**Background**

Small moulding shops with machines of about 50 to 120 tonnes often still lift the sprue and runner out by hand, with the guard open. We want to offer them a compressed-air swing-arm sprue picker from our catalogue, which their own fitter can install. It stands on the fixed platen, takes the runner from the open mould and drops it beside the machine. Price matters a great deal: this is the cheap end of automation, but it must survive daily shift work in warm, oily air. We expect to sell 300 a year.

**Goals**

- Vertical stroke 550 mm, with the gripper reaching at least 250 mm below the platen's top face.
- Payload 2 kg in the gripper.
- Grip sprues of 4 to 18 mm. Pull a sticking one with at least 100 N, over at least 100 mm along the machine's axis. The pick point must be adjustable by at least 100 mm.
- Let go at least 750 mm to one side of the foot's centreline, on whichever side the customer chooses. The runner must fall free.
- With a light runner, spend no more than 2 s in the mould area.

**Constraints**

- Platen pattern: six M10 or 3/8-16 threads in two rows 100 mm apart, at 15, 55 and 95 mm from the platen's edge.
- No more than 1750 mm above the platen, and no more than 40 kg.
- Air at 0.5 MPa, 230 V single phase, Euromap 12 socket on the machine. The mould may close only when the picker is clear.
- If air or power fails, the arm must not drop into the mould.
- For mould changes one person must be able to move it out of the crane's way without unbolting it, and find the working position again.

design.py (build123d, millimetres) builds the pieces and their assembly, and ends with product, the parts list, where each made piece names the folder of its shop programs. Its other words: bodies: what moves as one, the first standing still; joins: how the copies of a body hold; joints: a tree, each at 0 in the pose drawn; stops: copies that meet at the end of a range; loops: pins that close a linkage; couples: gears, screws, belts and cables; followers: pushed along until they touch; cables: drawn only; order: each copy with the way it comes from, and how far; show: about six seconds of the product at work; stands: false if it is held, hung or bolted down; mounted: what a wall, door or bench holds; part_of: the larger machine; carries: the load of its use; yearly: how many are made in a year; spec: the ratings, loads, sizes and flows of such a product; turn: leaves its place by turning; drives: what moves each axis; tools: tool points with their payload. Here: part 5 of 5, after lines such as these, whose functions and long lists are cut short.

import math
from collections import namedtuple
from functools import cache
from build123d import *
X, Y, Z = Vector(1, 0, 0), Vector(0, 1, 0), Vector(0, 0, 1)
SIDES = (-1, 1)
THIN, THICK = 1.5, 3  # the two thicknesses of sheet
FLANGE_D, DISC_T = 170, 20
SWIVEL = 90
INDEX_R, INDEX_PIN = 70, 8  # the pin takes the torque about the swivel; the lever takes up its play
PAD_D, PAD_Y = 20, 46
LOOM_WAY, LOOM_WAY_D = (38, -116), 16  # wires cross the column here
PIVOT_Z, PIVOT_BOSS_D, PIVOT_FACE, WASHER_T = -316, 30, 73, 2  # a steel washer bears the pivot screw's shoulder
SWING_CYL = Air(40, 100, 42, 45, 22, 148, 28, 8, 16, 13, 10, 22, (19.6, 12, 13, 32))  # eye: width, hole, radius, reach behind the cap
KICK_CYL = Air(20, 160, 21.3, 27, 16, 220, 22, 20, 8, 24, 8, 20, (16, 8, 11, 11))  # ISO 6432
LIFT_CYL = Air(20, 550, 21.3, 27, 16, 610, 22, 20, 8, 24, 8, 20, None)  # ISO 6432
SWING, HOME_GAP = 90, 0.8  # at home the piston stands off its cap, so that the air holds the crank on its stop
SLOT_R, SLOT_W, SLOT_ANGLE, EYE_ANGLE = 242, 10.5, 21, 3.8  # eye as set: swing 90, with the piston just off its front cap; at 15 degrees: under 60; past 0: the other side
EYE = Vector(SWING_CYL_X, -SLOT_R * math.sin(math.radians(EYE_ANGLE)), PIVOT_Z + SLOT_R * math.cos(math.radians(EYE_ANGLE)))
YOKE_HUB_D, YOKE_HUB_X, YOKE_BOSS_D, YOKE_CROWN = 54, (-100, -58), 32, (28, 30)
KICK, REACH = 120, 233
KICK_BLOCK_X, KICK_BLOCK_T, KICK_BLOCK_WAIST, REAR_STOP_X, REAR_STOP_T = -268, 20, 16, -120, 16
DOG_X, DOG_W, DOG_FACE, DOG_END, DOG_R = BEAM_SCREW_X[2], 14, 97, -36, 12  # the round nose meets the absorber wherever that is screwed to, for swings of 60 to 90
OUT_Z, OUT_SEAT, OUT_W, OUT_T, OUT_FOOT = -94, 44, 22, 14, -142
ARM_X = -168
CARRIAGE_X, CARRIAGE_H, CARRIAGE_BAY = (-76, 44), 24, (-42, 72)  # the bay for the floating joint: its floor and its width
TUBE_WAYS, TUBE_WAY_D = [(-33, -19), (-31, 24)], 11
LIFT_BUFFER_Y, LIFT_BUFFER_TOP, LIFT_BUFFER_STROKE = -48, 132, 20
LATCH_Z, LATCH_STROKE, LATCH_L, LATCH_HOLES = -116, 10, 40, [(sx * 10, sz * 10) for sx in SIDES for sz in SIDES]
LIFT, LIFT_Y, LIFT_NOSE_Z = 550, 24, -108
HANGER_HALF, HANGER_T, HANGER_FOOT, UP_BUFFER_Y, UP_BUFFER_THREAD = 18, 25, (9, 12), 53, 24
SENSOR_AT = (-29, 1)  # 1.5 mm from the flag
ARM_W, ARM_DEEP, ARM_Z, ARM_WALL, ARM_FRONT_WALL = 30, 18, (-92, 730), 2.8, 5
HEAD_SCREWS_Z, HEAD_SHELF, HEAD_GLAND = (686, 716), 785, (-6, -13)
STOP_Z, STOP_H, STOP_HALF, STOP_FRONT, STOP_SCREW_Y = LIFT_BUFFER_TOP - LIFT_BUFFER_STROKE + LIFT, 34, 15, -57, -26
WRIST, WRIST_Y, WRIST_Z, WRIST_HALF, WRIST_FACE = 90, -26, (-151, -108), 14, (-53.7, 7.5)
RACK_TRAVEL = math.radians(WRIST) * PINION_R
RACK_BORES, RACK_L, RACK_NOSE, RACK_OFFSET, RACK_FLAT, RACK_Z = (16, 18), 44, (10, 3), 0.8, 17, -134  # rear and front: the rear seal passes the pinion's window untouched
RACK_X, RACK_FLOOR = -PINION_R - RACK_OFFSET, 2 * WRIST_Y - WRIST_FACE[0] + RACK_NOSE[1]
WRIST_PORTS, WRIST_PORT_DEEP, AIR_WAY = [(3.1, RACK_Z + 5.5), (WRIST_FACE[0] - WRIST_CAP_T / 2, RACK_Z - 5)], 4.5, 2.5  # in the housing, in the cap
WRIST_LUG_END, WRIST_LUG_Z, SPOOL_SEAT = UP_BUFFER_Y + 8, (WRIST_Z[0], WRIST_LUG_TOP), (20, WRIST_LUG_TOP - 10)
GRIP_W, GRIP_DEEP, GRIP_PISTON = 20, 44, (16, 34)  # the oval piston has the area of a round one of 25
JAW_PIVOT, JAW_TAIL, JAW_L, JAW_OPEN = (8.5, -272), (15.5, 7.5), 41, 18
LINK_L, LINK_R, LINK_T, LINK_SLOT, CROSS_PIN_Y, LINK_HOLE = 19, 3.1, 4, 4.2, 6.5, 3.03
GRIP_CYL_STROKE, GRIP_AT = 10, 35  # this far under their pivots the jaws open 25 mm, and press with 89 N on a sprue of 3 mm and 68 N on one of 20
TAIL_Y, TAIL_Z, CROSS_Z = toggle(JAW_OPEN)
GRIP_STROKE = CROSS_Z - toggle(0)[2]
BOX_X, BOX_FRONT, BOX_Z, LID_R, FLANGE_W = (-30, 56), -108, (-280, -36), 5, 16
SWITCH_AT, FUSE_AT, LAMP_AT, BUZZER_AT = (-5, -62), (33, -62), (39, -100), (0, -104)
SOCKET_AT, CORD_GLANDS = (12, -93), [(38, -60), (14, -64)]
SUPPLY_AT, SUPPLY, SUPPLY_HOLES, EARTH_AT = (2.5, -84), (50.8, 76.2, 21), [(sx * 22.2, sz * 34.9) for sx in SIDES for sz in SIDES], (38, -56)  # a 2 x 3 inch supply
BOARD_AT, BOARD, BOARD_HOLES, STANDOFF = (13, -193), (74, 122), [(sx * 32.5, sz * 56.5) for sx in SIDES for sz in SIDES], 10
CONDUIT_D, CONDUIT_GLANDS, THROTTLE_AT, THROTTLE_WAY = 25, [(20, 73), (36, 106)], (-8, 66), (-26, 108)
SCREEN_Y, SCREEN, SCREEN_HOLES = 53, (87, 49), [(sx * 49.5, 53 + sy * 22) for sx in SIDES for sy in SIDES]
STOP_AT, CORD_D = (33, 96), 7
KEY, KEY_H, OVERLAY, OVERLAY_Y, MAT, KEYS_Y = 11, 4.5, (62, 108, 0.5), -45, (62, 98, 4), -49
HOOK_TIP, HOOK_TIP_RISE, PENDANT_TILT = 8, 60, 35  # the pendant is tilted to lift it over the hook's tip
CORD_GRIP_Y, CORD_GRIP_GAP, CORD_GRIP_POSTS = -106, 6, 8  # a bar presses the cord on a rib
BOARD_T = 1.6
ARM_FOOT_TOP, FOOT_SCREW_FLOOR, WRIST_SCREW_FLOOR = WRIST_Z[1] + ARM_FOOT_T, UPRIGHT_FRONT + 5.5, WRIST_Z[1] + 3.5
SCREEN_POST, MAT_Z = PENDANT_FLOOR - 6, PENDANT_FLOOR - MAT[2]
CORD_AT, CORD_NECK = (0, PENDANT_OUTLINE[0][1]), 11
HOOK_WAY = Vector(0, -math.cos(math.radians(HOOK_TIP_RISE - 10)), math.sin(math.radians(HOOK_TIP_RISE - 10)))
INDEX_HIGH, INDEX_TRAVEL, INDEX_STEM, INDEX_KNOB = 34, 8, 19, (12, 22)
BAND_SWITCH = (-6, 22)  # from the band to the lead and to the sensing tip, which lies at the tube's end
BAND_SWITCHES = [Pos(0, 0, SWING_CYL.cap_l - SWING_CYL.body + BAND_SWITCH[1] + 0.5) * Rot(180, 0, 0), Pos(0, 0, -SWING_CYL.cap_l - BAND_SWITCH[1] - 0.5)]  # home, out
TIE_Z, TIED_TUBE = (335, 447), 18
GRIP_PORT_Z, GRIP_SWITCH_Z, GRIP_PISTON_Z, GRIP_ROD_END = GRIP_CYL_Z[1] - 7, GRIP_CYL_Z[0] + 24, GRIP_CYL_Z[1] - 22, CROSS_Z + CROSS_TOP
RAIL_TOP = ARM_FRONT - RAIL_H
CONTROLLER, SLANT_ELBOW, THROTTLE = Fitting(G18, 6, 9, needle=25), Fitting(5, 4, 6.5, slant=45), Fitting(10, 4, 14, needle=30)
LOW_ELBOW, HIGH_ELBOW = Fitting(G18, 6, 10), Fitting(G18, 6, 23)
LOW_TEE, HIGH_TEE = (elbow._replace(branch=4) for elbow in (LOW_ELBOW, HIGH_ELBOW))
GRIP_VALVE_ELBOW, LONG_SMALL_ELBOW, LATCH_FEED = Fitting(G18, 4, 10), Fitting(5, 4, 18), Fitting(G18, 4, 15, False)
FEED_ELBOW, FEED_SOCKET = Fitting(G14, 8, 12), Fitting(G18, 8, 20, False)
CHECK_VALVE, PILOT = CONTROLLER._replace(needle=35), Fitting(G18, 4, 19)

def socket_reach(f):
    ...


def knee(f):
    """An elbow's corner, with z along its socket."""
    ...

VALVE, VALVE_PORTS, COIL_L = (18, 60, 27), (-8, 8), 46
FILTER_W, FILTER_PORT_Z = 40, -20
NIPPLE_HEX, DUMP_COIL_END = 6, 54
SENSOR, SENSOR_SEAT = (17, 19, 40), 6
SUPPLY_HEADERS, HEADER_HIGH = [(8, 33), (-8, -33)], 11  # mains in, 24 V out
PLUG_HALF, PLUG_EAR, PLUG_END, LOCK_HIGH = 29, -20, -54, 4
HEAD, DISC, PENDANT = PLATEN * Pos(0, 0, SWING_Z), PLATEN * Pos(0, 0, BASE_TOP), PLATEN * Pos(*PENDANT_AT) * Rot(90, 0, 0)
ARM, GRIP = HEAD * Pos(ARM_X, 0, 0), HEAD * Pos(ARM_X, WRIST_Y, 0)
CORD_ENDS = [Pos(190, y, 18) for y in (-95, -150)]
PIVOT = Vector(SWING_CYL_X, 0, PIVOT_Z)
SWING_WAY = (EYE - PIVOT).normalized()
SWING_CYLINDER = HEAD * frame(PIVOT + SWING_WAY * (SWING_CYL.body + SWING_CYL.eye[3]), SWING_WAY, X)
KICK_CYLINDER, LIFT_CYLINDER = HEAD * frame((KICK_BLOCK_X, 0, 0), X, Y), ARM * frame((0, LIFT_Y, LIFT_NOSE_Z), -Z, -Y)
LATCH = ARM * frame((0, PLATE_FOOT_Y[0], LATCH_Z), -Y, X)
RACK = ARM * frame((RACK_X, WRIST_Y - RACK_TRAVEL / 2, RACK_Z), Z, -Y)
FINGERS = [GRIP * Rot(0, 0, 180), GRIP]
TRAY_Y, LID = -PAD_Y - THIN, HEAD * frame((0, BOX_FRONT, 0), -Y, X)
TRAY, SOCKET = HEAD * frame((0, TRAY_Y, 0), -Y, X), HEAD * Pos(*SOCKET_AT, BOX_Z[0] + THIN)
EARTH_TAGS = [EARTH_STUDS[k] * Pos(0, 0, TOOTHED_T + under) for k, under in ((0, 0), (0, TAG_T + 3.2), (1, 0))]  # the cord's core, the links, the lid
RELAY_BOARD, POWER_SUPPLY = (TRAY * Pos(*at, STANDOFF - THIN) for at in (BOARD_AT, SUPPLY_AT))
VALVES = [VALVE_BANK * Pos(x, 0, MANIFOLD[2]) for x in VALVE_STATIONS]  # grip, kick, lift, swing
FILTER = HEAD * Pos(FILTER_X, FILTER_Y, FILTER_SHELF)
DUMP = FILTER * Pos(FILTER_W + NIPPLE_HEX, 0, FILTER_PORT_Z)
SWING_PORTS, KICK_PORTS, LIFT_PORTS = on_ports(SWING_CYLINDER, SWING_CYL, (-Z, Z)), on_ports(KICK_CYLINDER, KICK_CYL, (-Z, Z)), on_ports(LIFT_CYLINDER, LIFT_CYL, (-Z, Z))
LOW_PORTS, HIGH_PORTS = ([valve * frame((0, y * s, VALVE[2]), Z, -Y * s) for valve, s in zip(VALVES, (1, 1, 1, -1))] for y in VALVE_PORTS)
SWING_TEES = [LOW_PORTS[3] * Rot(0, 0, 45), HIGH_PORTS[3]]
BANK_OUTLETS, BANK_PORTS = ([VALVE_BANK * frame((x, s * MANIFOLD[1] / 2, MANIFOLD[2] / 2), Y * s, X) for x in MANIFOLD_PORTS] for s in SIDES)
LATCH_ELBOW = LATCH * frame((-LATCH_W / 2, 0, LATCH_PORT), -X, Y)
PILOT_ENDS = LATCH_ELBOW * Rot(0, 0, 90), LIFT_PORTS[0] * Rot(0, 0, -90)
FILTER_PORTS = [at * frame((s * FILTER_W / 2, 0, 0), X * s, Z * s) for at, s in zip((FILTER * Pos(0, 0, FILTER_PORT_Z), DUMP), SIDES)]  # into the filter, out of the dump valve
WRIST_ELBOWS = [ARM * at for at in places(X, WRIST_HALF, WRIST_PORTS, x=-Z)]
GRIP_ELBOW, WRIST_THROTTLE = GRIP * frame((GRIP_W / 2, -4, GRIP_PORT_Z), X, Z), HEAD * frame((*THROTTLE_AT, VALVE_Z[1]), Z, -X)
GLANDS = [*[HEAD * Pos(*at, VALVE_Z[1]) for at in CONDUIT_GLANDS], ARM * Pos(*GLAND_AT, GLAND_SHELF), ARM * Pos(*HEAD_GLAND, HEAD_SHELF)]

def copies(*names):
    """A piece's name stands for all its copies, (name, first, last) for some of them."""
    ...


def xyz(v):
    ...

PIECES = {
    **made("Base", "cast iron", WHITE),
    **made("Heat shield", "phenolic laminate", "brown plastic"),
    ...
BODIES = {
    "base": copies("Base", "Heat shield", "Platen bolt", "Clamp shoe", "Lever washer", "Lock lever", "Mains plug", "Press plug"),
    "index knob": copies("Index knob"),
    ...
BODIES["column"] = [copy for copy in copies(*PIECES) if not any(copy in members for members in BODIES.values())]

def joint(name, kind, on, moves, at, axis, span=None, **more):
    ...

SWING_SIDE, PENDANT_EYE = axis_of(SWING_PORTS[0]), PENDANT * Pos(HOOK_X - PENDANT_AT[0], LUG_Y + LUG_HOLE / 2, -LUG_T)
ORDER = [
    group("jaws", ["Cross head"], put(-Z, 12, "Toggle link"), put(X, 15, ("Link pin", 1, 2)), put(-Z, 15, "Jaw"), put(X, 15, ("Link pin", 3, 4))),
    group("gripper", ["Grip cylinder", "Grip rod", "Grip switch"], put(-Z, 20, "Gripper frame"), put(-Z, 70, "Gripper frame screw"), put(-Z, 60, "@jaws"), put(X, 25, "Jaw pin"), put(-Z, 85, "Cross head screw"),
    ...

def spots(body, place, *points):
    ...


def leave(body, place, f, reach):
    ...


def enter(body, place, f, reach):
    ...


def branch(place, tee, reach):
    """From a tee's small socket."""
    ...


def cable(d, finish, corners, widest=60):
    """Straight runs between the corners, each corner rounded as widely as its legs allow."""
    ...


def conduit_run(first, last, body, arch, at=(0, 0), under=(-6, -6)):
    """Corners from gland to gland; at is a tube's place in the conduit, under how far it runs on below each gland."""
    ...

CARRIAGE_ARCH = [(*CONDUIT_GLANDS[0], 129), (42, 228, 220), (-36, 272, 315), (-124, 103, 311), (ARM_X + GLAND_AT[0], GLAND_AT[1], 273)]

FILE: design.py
ARM_ARCH = [(*CONDUIT_GLANDS[1], 70), (53, 100, 140), (24, 105, 400), (-10, 103, 580), (-42, 96, 990), (ARM_X + HEAD_GLAND[0], HEAD_GLAND[1], 990)]
RED, BLUE, DARK, CONDUIT = "#d8404a plastic", "#2f9fd0 plastic", "black rubber", "#55526a plastic"
LEAD, PLUG_HIGH, BEND, LOOM_Y, OUTLET_Z = 2.5, 10, 110, 61, ARM_FOOT_TOP + 2.1
TUBE_X, TUBE_LAYER = -4, 3  # the wrist's two tubes lie on the left in the profile, and the gripper's nests on them
TUBE_R, TUBE_BACK = 12, 14  # their least bend radius; they turn down from this far back
VALVE_PLUGS, SENSOR_PLUGS = [(-22 + 10 * k, 43) for k in range(6)], [(-24 + 16 * k, 33) for k in range(4)]  # on the relay board
SUPPLY_PLUG, LAMP_PLUG, BUZZER_PLUG, PRESS_PLUG, PENDANT_PLUG, AIR_PLUG = (-18, 54), (0, 54), (18, 54), (0, -44), (-12, -54), (24, 23)
CORD_PLUG, STOP_PLUG, DISPLAY_PLUG = (0, -44), (26, 44), (-8, 44)  # under the key board


def to_carriage(at, *under):
    return conduit_run(GLANDS[0], GLANDS[2], "carriage", CARRIAGE_ARCH, at, under or (-6, -6))


def to_arm(at, *under):
    return conduit_run(GLANDS[1], GLANDS[3], "arm", ARM_ARCH, at, under or (-6, -6))


def to_board(plug, high, *corners):
    return spots("column", HEAD, *corners) + spots("column", RELAY_BOARD, (*plug, high), (*plug, PLUG_HIGH))


def through_column(k, plug):
    """From the valve box through both grommets to the relay board; k is the lead's place: nine in a ring, two in its middle."""
    r, angle = (4, k * math.tau / 9) if k < 9 else (1.3, k * math.pi)
    x, z = LOOM_WAY[0] + r * math.cos(angle), LOOM_WAY[1] + r * math.sin(angle)
    return to_board(plug, 30 + k, (x, LOOM_Y, z), (x, PAD_Y + THICK + 2, z), (x, TRAY_Y - 2, z), (x, TRAY_Y - STANDOFF + THIN - 30 - k, z))


def coil_lead(valve, s, k):
    end = s * (VALVE[1] / 2 + COIL_L)
    round_coil = [(0, end + 16, 12), (0, end + 16, -6)] if s > 0 else [(0, end - 9, 12), (13.5, end - 9, 24), (13.5, 30, 16), (13.5, 72, -6)]
    return cable(LEAD, DARK, spots("column", valve, (0, end, 12), *round_coil) + through_column(k, VALVE_PLUGS[k]))


def down_arm(x, y, out, *corners):
    """From the head gland down the profile, out to the right and back over the foot at the height out, and on through corners."""
    right = TUBE_X + TUBE_LAYER + TUBE_R
    side, back = right + TUBE_BACK - y, TUBE_BACK + TUBE_R + out - OUTLET_Z
    return spots("arm", ARM, (x, y, ARM_Z[1] + 12), *[(*at, out) for at in ((x, y), (right, y), (side, y), (side, TUBE_BACK), (side, back))], *corners)


def to_kick_cylinder(y):
    return spots("carriage", ARM, (-20, y, 28.5), (CARRIAGE_X[0] - 8, y - 10, 28.5))


def swing_switch_lead(k):
    r, z = SWING_CYL.tube / 2 + 5, BAND_SWITCH[0]
    return cable(LEAD, DARK, spots("swing cylinder", SWING_CYLINDER * BAND_SWITCHES[k], (r, 0, z), (r, 0, z - 10), (r, 45 * SIDES[k], z - 10)) + spots("column", HEAD, (44, LOOM_Y, -205), (44, LOOM_Y, -170)) + through_column(5 + k, SENSOR_PLUGS[k]))


def earth_tag(k):
    return [tuple((HEAD.inverse() * EARTH_TAGS[k] * Pos(0, -reach, 2)).position) for reach in (14, 22)]


def mains_tab(side, y):
    return [(SWITCH_AT[0] + side * 5.5, BOX_FRONT + reach, SWITCH_AT[1] + y) for reach in (22, 29)]


def fuse_tag(x):
    return [(FUSE_AT[0] + x, BOX_FRONT + reach, FUSE_AT[1]) for reach in (28, 38)]


def terminal(header, s):
    """A pole of the power supply's mains header (0) or of its 24 V header (1)."""
    x, z = SUPPLY_HEADERS[header]
    return [(SUPPLY_AT[0] + x + s * 4, TRAY_Y - STANDOFF + THIN - reach, SUPPLY_AT[1] + z) for reach in (HEADER_HIGH, SUPPLY[2] + 3)]


def core_rise(x):
    gland = [(CORD_GLANDS[0][0] + x, CORD_GLANDS[0][1], z) for z in (BOX_Z[0] + 8, BOX_Z[0] + 18)]
    return gland + [(46 + x, -97, BOX_Z[0] + 18), (48 + x, -97, -130)]


def wire(finish, *corners):
    return cable(1.8, finish, spots("column", HEAD, *corners), 12)


def press_cord(k):
    x, y = CORD_GLANDS[k]
    hanging = spots("column", HEAD, (x, y, BOX_Z[0] + 8), (x, y, -322), (x + 42, y - 14, -345), (x + 60, y - 30, -400))
    return cable(6.5, DARK, hanging + spots("base", CORD_ENDS[k], (-70, 0, 0), (0, 0, 0)))


# Air: the works' hose goes into the filter's open elbow; 5 bar pass the dump valve to the manifold. Valves 1 to 4 feed grip, kick, lift and swing;
#   tees on the swing valve's two ports feed the wrist. Without current the dump valve shuts the supply and vents the manifold: the kick goes slack,
#   the jaws spring open, and the swing valve's closed centre holds swing and wrist where they are. After a reset the pressure comes back slowly, and the controller must keep the swing valve shut meanwhile.
#   The drop latch is drawn back by the manifold's pressure; it enters at 2.3 bar, before the loaded arm sinks at 1.9. Its line goes on to the pilot
#   of the lift's check valve, which shuts the air in under the piston, so that an arm that is off its top does not fall.
# 230 V, 0.3 A: mains cord, fuse T 1 A in the live core, two-pole switch, power supply. The earth core has the first nut on the tray's stud;
#   the second holds the link to the lid's stud. The supply is of class II, and needs no earth.
# 24 V, 1.9 A from the power supply to the relay board (fuse 1.6 A): lamp and buzzer 33 mA, on transistors Q6 and Q7; pendant 40 mA, by its cord.
# 24 V safe, wired through the pendant's stop button, the press's stop and guard contacts, relay K7 and the self-holding relay K5: the dump valve's coil of 104 mA,
#   five valve coils of 104 mA (four on at most) on Q1 to Q5, each by its own lead, and four permit relays of 8 mA on Q8 to Q11. Any of the four contacts
#   drops them all, until the pendant's reset key pulls K5 in again by its own core. The button's second contact stops the press.
#   K7, 17 mA, is held by the pressure switch on the filter regulator, ahead of the dump valve, and drops at 4.2 bar.
# Mould area free: the switches for arm up and swing out work relay K6, 17 mA, whose contacts go to the press and lie in series with the permit to close.
# Ejector back and core pullers are always permitted: wire links in the press plug join its poles 21, 23 and 24 to 32.
# 24 V inputs, by optocouplers U3 and U4: swing home, swing out, arm up and sprue held, each by its own lead; four dry contacts of the press,
#   which the board feeds, 5 mA each. Two dividers report the stop button and the safe rail.
# 5 V, 0.1 A from a regulator on each board: controller, RS-485 link and, in the pendant, the display.
# The cords to mains, press and pendant are 3 m long, and are drawn short
CABLES = [
    cable(CONDUIT_D, CONDUIT, to_carriage((0, 0)), BEND),
    cable(CONDUIT_D, CONDUIT, to_arm((0, 0)), 400),
    cable(8, BLUE, leave("column", FILTER_PORTS[1], FEED_ELBOW, 18) + enter("column", BANK_PORTS[1], FEED_SOCKET, 62)),
    cable(6, RED, leave("column", SWING_TEES[1], HIGH_TEE, 110) + spots("column", HEAD, (92, 100, -215)) + enter("swing cylinder", SWING_PORTS[0], CONTROLLER, 50), 30),
    cable(6, BLUE, leave("column", SWING_TEES[0], LOW_TEE, 6) + spots("column", HEAD, (24, 104, -190), (80, 92, -200)) + enter("swing cylinder", SWING_PORTS[1], CONTROLLER, 25)),
    cable(6, RED, leave("column", LOW_PORTS[1], LOW_ELBOW, 10) + to_carriage((-3.2, -5.5), 22, 50) + to_kick_cylinder(50)
          + spots("kick block", HEAD, (-308, 28, 22), (-392, 32, -3), (-392, 0, 17), (-350, 0, 30)) + enter("kick block", KICK_PORTS[0], CONTROLLER, 16), BEND),
    cable(6, BLUE, leave("column", HIGH_PORTS[1], HIGH_ELBOW, 12) + to_carriage((3.2, -5.5), 22, 50) + to_kick_cylinder(60)  # its fold pays out the kick
          + spots("kick block", HEAD, (-308, 36, 26), (-455, 36, 22), (-455, 19, -11), (-345, 19, -11), (-345, 19, 27)) + enter("kick block", KICK_PORTS[1], CONTROLLER, 55), BEND),
    cable(6, RED, leave("column", LOW_PORTS[2], LOW_ELBOW, 10) + to_carriage((-6.4, 0), 22, 115) + spots("carriage", ARM, (-22.5, LIFT_Y, 48), (-22.5, LIFT_Y, 130), (-27, LIFT_Y, 200), (-TIED_TUBE, LIFT_Y, 290), (-TIED_TUBE, LIFT_Y, 455))
          + enter("carriage", LIFT_PORTS[1], CONTROLLER, 3), BEND),
    cable(6, BLUE, leave("column", HIGH_PORTS[2], HIGH_ELBOW, 12) + to_carriage((6.4, 0), 22, 40) + spots("carriage", ARM, (*TUBE_WAYS[1], 45), (*TUBE_WAYS[1], -36))
          + enter("carriage", LIFT_PORTS[0], CONTROLLER, 12), BEND),
    cable(4, BLUE, leave("column", BANK_OUTLETS[1], LATCH_FEED, 10) + to_carriage((3, 6), 18, 40) + spots("carriage", ARM, (-31, 20, 85), (*TUBE_WAYS[0], 75), (*TUBE_WAYS[0], -58))
          + enter("carriage", LATCH_ELBOW, LONG_SMALL_ELBOW, 25), BEND),
    cable(4, BLUE, leave("carriage", PILOT_ENDS[0], LONG_SMALL_ELBOW, 20) + enter("carriage", PILOT_ENDS[1], PILOT, 20)),
    cable(LEAD, DARK, spots("carriage", ARM * Pos(*SENSOR_AT, CARRIAGE_H), (0, 0, SENSOR[2]), (0, 0, SENSOR[2] + 22))
          + to_carriage((-3, 6), 18, 70)[::-1] + spots("column", HEAD, (27, 96, -10), (27, 96, -157), (27, LOOM_Y, -157)) + through_column(7, SENSOR_PLUGS[2]), BEND),
    cable(4, RED, branch(SWING_TEES[1], HIGH_TEE, 10) + spots("column", WRIST_THROTTLE, (0, 0, -26), (0, 0, -6))),
    cable(4, RED, leave("column", WRIST_THROTTLE, THROTTLE, 14) + spots("column", HEAD, (-46, 88, 47), (*THROTTLE_WAY, 54), (*THROTTLE_WAY, -5)) + to_arm((4, -3), 38, 18)
          + down_arm(TUBE_X, 1.7, OUTLET_Z, (23, 27, -124), (46, 27, -147)) + enter("arm", WRIST_ELBOWS[0], SLANT_ELBOW, 17), BEND),
    cable(4, RED, branch(SWING_TEES[0], LOW_TEE, 5) + to_arm((-4, -3), 28, 18)
          + down_arm(TUBE_X, -3.5, OUTLET_Z, (27, 26, -124), (45, 5, -140), (56, -30, -148)) + enter("arm", WRIST_ELBOWS[1], SLANT_ELBOW, 13), BEND),

    cable(4, RED, leave("column", LOW_PORTS[0], GRIP_VALVE_ELBOW, 10) + to_arm((-4, 3), 20, 18) + down_arm(TUBE_X + TUBE_LAYER, -0.9, OUTLET_Z + TUBE_LAYER, (25, 31, -122), (65, 16, -154), (44, -20, -162))
          + enter("gripper", GRIP_ELBOW, SLANT_ELBOW, 5), BEND),
    cable(LEAD, DARK, spots("gripper", GRIP, (GRIP_W / 2 + 2, 9, GRIP_SWITCH_Z + 11), (GRIP_W / 2 + 2, 9, GRIP_PORT_Z)) + down_arm(0, 2.4, OUTLET_Z + 3.4, (23, 35, -119), (70, 20, -154), (40, -12, -166))[::-1]
          + to_arm((4, 3), 18, 18)[::-1] + spots("column", HEAD, (49, 116, -10), (49, 116, -157), (47, LOOM_Y, -157)) + through_column(8, SENSOR_PLUGS[3]), BEND),
    *[swing_switch_lead(k) for k in range(2)],
    *[coil_lead(valve, 1, k) for k, valve in enumerate(VALVES)],
    coil_lead(VALVES[3], -1, 4),
    cable(LEAD, DARK, spots("column", DUMP, (0, DUMP_COIL_END - 10, 14), (0, DUMP_COIL_END - 10, 30)) + spots("column", HEAD, (32, LOOM_Y, -205), (32, LOOM_Y, -170)) + through_column(9, VALVE_PLUGS[5])),
    cable(LEAD, DARK, spots("column", FILTER, (0, 34, FILTER_PORT_Z + 12), (0, 34, FILTER_PORT_Z + 28)) + spots("column", HEAD, (38, LOOM_Y, -200), (38, LOOM_Y, -170)) + through_column(10, AIR_PLUG)),
    *[press_cord(k) for k in range(2)],
    wire("brown plastic", *core_rise(2), (50, -70, -85), *fuse_tag(2)[::-1]),
    wire("brown plastic", *fuse_tag(-2), (31, -70, -48), (26, -79, -42), *mains_tab(1, 10)[::-1]),
    wire("blue plastic", *core_rise(0), (-22, -97, -128), (-22, -79, -85), *mains_tab(-1, 10)[::-1]),
    wire("green plastic", *core_rise(-2), (32, -70, -100), (38, -52, -92), *earth_tag(0)[::-1]),
    wire("green plastic", *earth_tag(1), (47, -66, -104), (52, -84, -90), *earth_tag(2)[::-1]),
    wire("brown plastic", *mains_tab(1, 0), *terminal(0, 1)[::-1]),
    wire("blue plastic", *mains_tab(-1, 0), *terminal(0, -1)[::-1]),
    *[cable(1.8, finish, spots("column", HEAD, *terminal(1, s)) + to_board((SUPPLY_PLUG[0] + 2 * s, SUPPLY_PLUG[1]), SUPPLY[2] + 3)) for finish, s in zip((RED, DARK), SIDES)],
    cable(LEAD, DARK, spots("column", LID * Pos(*LAMP_AT), (0, 0, -24), (0, 0, -34), (0, -22, -34), (-3, -30, -8)) + to_board(LAMP_PLUG, 42)),
    cable(LEAD, DARK, spots("column", LID * Pos(*BUZZER_AT), (17, 0, -6), (28, 0, -6)) + to_board(BUZZER_PLUG, 44)),
    cable(4, DARK, to_board(PRESS_PLUG, 36, (*CORD_GLANDS[1], BOX_Z[0] + 4), (*CORD_GLANDS[1], BOX_Z[0] + 19), (CORD_GLANDS[1][0] - 8, -92, BOX_Z[0] + 16))),
    cable(3, DARK, to_board(PENDANT_PLUG, 36, (*SOCKET_AT, BOX_Z[0] + THIN + 7))),
    cable(CORD_D, "#3a3644 plastic", spots("pendant", PENDANT, (0, CORD_GRIP_Y + 4, 0), (0, CORD_AT[1] - 40, 0), (32, -320, 0)) + spots("column", SOCKET, (0, -12, -190), (0, 0, PLUG_END - 30), (0, 0, PLUG_END)), BEND),
    cable(LEAD, DARK, spots("pendant", PENDANT, (0, CORD_GRIP_Y + 4, 0), (0, -75, -2), (-20, -75, -6), (-20, KEYS_Y + CORD_PLUG[1], -10), (0, KEYS_Y + CORD_PLUG[1], -10), (0, KEYS_Y + CORD_PLUG[1], 4))),
    cable(LEAD, DARK, spots("pendant", PENDANT, (STOP_AT[0], STOP_AT[1] - 8, -6), (STOP_PLUG[0], KEYS_Y + STOP_PLUG[1], -8), (STOP_PLUG[0], KEYS_Y + STOP_PLUG[1], 4))),
    cable(1.2, "grey plastic", spots("pendant", PENDANT, *[(DISPLAY_PLUG[0], y, z) for y, z in ((SCREEN_Y - 24, SCREEN_POST - BOARD_T), (SCREEN_Y - 24, -4), (KEYS_Y + DISPLAY_PLUG[1], -4), (KEYS_Y + DISPLAY_PLUG[1], 4))])),
]

BAR, SEALS = 5, 0.85  # working pressure, and the share of a piston's force that its seals leave
LATCH_SPRING, GRIP_SPRING, GRIP_BORE = 48, 18, 25
OUT_BLOW = 1250  # the peak force of the swing's outer shock absorber
TOOL = GRIP * Pos(0, 0, JAW_PIVOT[1] - GRIP_AT)
REAR_STOP_BACK = REAR_STOP_X + REAR_STOP_T - YOKE_HUB_X[0]
GRIP_RANGE = round(GRIP_STROKE - 0.02, 2)
SWING_ARM = EYE.Z * PIVOT_Z / math.hypot(EYE.Z, PIVOT_Z + EYE.Y) / 1000  # the rod's lever at full swing, in metres
CROSS_PINS, TAIL_PINS = ([side * Pos(0, *at) for side in FINGERS] for at in ((CROSS_PIN_Y, CROSS_Z), (TAIL_Y, TAIL_Z)))
HANDS = list(zip(("near", "far"), SIDES, FINGERS, CROSS_PINS, TAIL_PINS))


def newtons(bore, rod=0):
    return round(BAR * math.pi / 40 * (bore**2 - rod**2))


def drive(name, by, force, speed, lever=1, spring=0):
    """A piston's force at its joint: rated with the seals' friction, peak without."""
    return {"joint": name, "by": copies(*by), "rated": round((SEALS * force - spring) * lever, 2), "peak": round((force - spring) * lever, 2), "speed": speed}


product = {
    "name": "Swing-arm sprue picker",
    "yearly": 300,
    "part_of": "injection moulding machine",
    "stands": False,
    "mounted": copies("Heat shield", "Platen bolt"),
    "pieces": PIECES,
    "bodies": BODIES,
    "joins": [  # screws and nuts outside the boxes also get thread locker, which is no join here
        *[[copy, "Control tray-1", "press"] for copy in copies("Standoff", "Lid nut", ("Earth stud", 1))], ["Earth stud-2", "Control lid-1", "press"],
        *[[copy, "Gripper frame-1", "press"] for copy in copies("Jaw pin")],
        ["Crank-1", "Swing shaft-1", "clamp"], ["Yoke-1", "Swing shaft-1", "clamp"], ["Gripper clamp-1", "Wrist pinion-1", "clamp"],
        *[[f"Switch band-{k}", held, "clamp"] for k in (1, 2) for held in ("Swing cylinder-1", f"Swing switch-{k}")],
        *[[copy, "Wrist housing-1", "press"] for copy in copies("Wrist bearing outer ring")],
        *[[copy, "Wrist pinion-1", "press"] for copy in copies("Wrist bearing inner ring")],  # k5 journals, drawn at their nominal size
        ["Mains switch-1", "Control lid-1", "snap"], *[[copy, "Valve plate-1", "snap"] for copy in copies("Snap bushing")],
        *[[copy, "Lift cylinder-1", "tie"] for copy in copies("Cable tie")],
        ["Buzzer-1", "Control lid-1", "glue"], ["Keypad overlay-1", "Pendant front-1", "glue"],
    ],
    "joints": [
        joint("swivel", "hinge", "base", "column", DISC, Z, (0, SWIVEL), after={"index": INDEX_TRAVEL}, holds_by=["Clamp shoe-1", "Swivel disc-1"]),
        joint("index", "slide", "column", "index knob", DISC * Pos(-INDEX_R, 0, DISC_T), Z, (0, INDEX_TRAVEL), holds_by="hand"),  # a spring in the unit pushes it back
        joint("swing", "hinge", "column", "beam", HEAD, -X, (0, SWING), after={"swing setting": 0}),  # with the eye set past the middle it runs as far to the other side
        joint("swing setting", "hinge", "beam", "eye", HEAD * Pos(PIVOT), X, (-SLOT_ANGLE - EYE_ANGLE, SLOT_ANGLE - EYE_ANGLE), after={"swing": 0}, holds_by=["Eye washer-1", "Crank-1"]),
        joint("swing pivot", "hinge", "column", "swing cylinder", HEAD * Pos(PIVOT), X),
        joint("swing stroke", "slide", "swing cylinder", "swing rod", SWING_CYLINDER, SWING_WAY, (0, SWING_CYL.stroke - HOME_GAP)),
        joint("reach", "slide", "beam", "kick block", KICK_CYLINDER, -X, (0, REACH), holds_by=["Kick block-1", "Guide rod-1"]),
        joint("kick", "slide", "kick block", "carriage", ARM, X, (0, KICK), after={"reach": KICK}),
        joint("kick setting", "slide", "beam", "rear stop", HEAD * Pos(REAR_STOP_X, 0, 0), -X, (REAR_STOP_BACK, REACH), after={"reach": REACH}, holds_by=["Rear stop-1", "Guide rod-1"]),
        joint("latch", "slide", "carriage", "latch", LATCH, -Y, (0, LATCH_STROKE)),
        joint("lift", "slide", "carriage", "arm", ARM * Pos(0, RAIL_TOP, 0), -Z, (0, LIFT), after={"latch": LATCH_STROKE}),
        joint("depth", "slide", "arm", "depth stop", ARM * Pos(0, RAIL_TOP, STOP_Z), Z, (-LIFT, 0), holds_by=["Depth stop-1", "Rail-1"]),
        joint("buffer", "slide", "carriage", "plunger", ARM * Pos(0, LIFT_BUFFER_Y, LIFT_BUFFER_TOP), -Z, (0, LIFT_BUFFER_STROKE)),
        joint("wrist", "hinge", "arm", "gripper", GRIP * Pos(0, 0, RACK_Z), -Z, (0, WRIST)),  # swung out, it has turned the runner under the jaws
        joint("rack", "slide", "arm", "rack", RACK, Y, (0, round(RACK_TRAVEL, 2))),
        joint("grip", "slide", "gripper", "cross head", GRIP * Pos(0, 0, CROSS_Z), -Z, (0, GRIP_RANGE)),
        *[joint(f"{name} link", "hinge", "cross head", f"{name} link", pin, X) for name, _, _, pin, _ in HANDS],
        *[joint(f"{name} jaw", "hinge", "gripper", f"{name} jaw", side * Pos(0, *JAW_PIVOT), X * -s, (0, JAW_OPEN)) for name, s, side, _, _ in HANDS],
        joint("pendant", "turn-slide", "column", "pendant", PENDANT_EYE, HOOK_WAY, about=xyz(-X), range={"turn": [0, PENDANT_TILT], "slide": [0, 160]}, after={"pendant.turn": PENDANT_TILT}, loose=True),  # it hangs on the beam's hook, and is taken off before the beam moves
    ],
    "loops": [
        {"between": ["swing rod", "eye"], "at": xyz(HEAD * Pos(EYE)), "axis": xyz(X)},
        *[{"between": [f"{name} link", f"{name} jaw"], "at": xyz(pin), "axis": xyz(X)} for name, _, _, _, pin in HANDS],
    ],
    "couples": [{"follows": "rack", "drive": "wrist", "ratio": round(RACK_TRAVEL / WRIST, 5), "between": ["Rack piston-1", "Wrist pinion-1"]}],  # it is the rack that drives
    "followers": [{"joint": "buffer", "between": ["Shock absorber plunger-1", "Depth stop-1"], "toward": -1}],
    "stops": [
        *[{"joint": "swivel", "at": at, "between": ["Swivel disc-1", "Lock lever-1"]} for at in (0, SWIVEL)],
        {"joint": "swing", "at": 0, "between": ["Crank-1", "Swing shock absorber-1"]},
        {"joint": "swing", "at": SWING, "between": ["Swing dog-1", "Swing shock absorber-2"]},
        {"joint": "kick setting", "at": REAR_STOP_BACK, "between": ["Rear stop-1", "Yoke-1"]},
        {"joint": "reach", "at": REACH, "between": ["Kick block-1", "End plate-1"]},
        {"joint": "kick", "at": 0, "between": ["Kick shock absorber-1", "Kick block-1"]},
        {"joint": "kick", "at": KICK, "between": ["Kick shock absorber-1", "Rear stop-1"]},
        {"joint": "lift", "at": 0, "between": ["Wrist housing-1", "Return shock absorber-1"]},
        {"joint": "depth", "at": 0, "between": ["Depth stop-1", "Limit screw-1"]},
        {"joint": "depth", "at": -LIFT, "between": ["Depth stop-1", "Shock absorber plunger-1"]},
    ],
    "drives": [
        drive("swing", ["Swing cylinder", "Swing rod"], newtons(SWING_CYL.bore), 150, SWING_ARM),  # at home, where the weight asks nothing, the lever is a third of this
        drive("kick", ["Kick cylinder", "Kick rod"], newtons(KICK_CYL.bore, KICK_CYL.rod), 400),
        drive("lift", ["Lift cylinder", "Lift rod"], newtons(LIFT_CYL.bore, LIFT_CYL.rod), 1500),
        drive("latch", ["Latch cylinder", "Latch pin"], newtons(16, 8), 100, spring=LATCH_SPRING),  # it has no valve, and follows the supply's pressure
        drive("rack", ["Wrist housing", "Rack piston"], newtons(RACK_BORES[0]), 35),  # the smaller end: 0.62 N m and 280 degrees a second at the wrist
        drive("grip", ["Grip cylinder", "Grip rod"], newtons(GRIP_BORE), 100, spring=GRIP_SPRING),
    ],
    "tools": [{"on": "Gripper frame-1", "at": xyz(TOOL), "payload_kg": 2}],
    "carries": [{"on": copies("Jaw"), "newtons": 20}],
    "cables": CABLES,
    "order": ORDER,
    "show": [
        {"move": {"pendant.turn": PENDANT_TILT}, "seconds": 0.2},
        {"move": {"pendant.slide": 160}, "seconds": 0.3},
        {"move": {"reach": KICK, "kick": KICK, "latch": LATCH_STROKE}, "seconds": 0.5},
        {"move": {"lift": LIFT}, "seconds": 0.7},
        {"move": {"kick": 0}, "seconds": 0.4},
        {"move": {"grip": GRIP_RANGE}, "seconds": 0.2},
        {"move": {"kick": KICK}, "seconds": 0.4},
        {"move": {"lift": 0}, "seconds": 0.6},
        {"move": {"swing": SWING, "swing setting": 0, "wrist": WRIST}, "seconds": 0.7},
        {"move": {"lift": LIFT}, "seconds": 0.6},
        {"move": {"grip": 0}, "seconds": 0.2},
        {"move": {"lift": 0}, "seconds": 0.6},
        {"move": {"swing": 0, "swing setting": 0, "wrist": 0}, "seconds": 0.7},
    ],
    "spec": {
        "grams": 31000,
        "work": [
            {"drive": "grip", "by": "fluid", "out": "far jaw", "travel": JAW_OPEN, "newtons": 75 * GRIP_AT, "rated": round(SEALS * newtons(GRIP_BORE) - GRIP_SPRING)},
        ],
        "loads": [
            {"on": "Jaw-1", "newtons": round(SEALS * newtons(KICK_CYL.bore)), "way": xyz(X), "at": xyz(TOOL)},  # the kick pulls on a sprue that sticks
            {"on": "Guide plate-1", "newtons": round(SEALS * newtons(KICK_CYL.bore)), "way": xyz(X), "at": xyz(TOOL * Pos(0, 0, -LIFT))},  # the same, as the carriage feels it with the arm down
            {"on": "Depth stop-1", "newtons": 600, "way": xyz(Z), "at": xyz(ARM * Pos(0, LIFT_BUFFER_Y, STOP_Z))},  # the loaded arm lands at full speed
            {"on": "Wrist housing-1", "newtons": 950, "way": xyz(-Z), "at": xyz(ARM * Pos(0, UP_BUFFER_Y, WRIST_LUG_Z[1]))},  # and comes home
            {"on": "Out stop-1", "newtons": OUT_BLOW, "way": xyz(-Y), "at": xyz(HEAD * Pos(DOG_X, -OUT_SEAT, OUT_Z))},  # the beam swings out at full speed
            {"on": "Swing dog-1", "newtons": OUT_BLOW, "way": xyz(Z), "at": xyz(HEAD * Pos(DOG_X, -OUT_Z, DOG_END))},  # the same, as the beam feels it
            {"in": "Wrist housing-1", "bar": 8.5},
        ],
        "volts": 230,
        "watts": 25,
        "flows": [{"of": "air", "bar": BAR, "in": xyz(elbow * knee(SLANT_ELBOW) * Pos(0, 0, socket_reach(SLANT_ELBOW) - 1)), "out": xyz(ARM * Pos(RACK_X, y, RACK_Z)), "bore": 2} for elbow, (y, _) in zip(WRIST_ELBOWS, WRIST_PORTS)],
    },
}
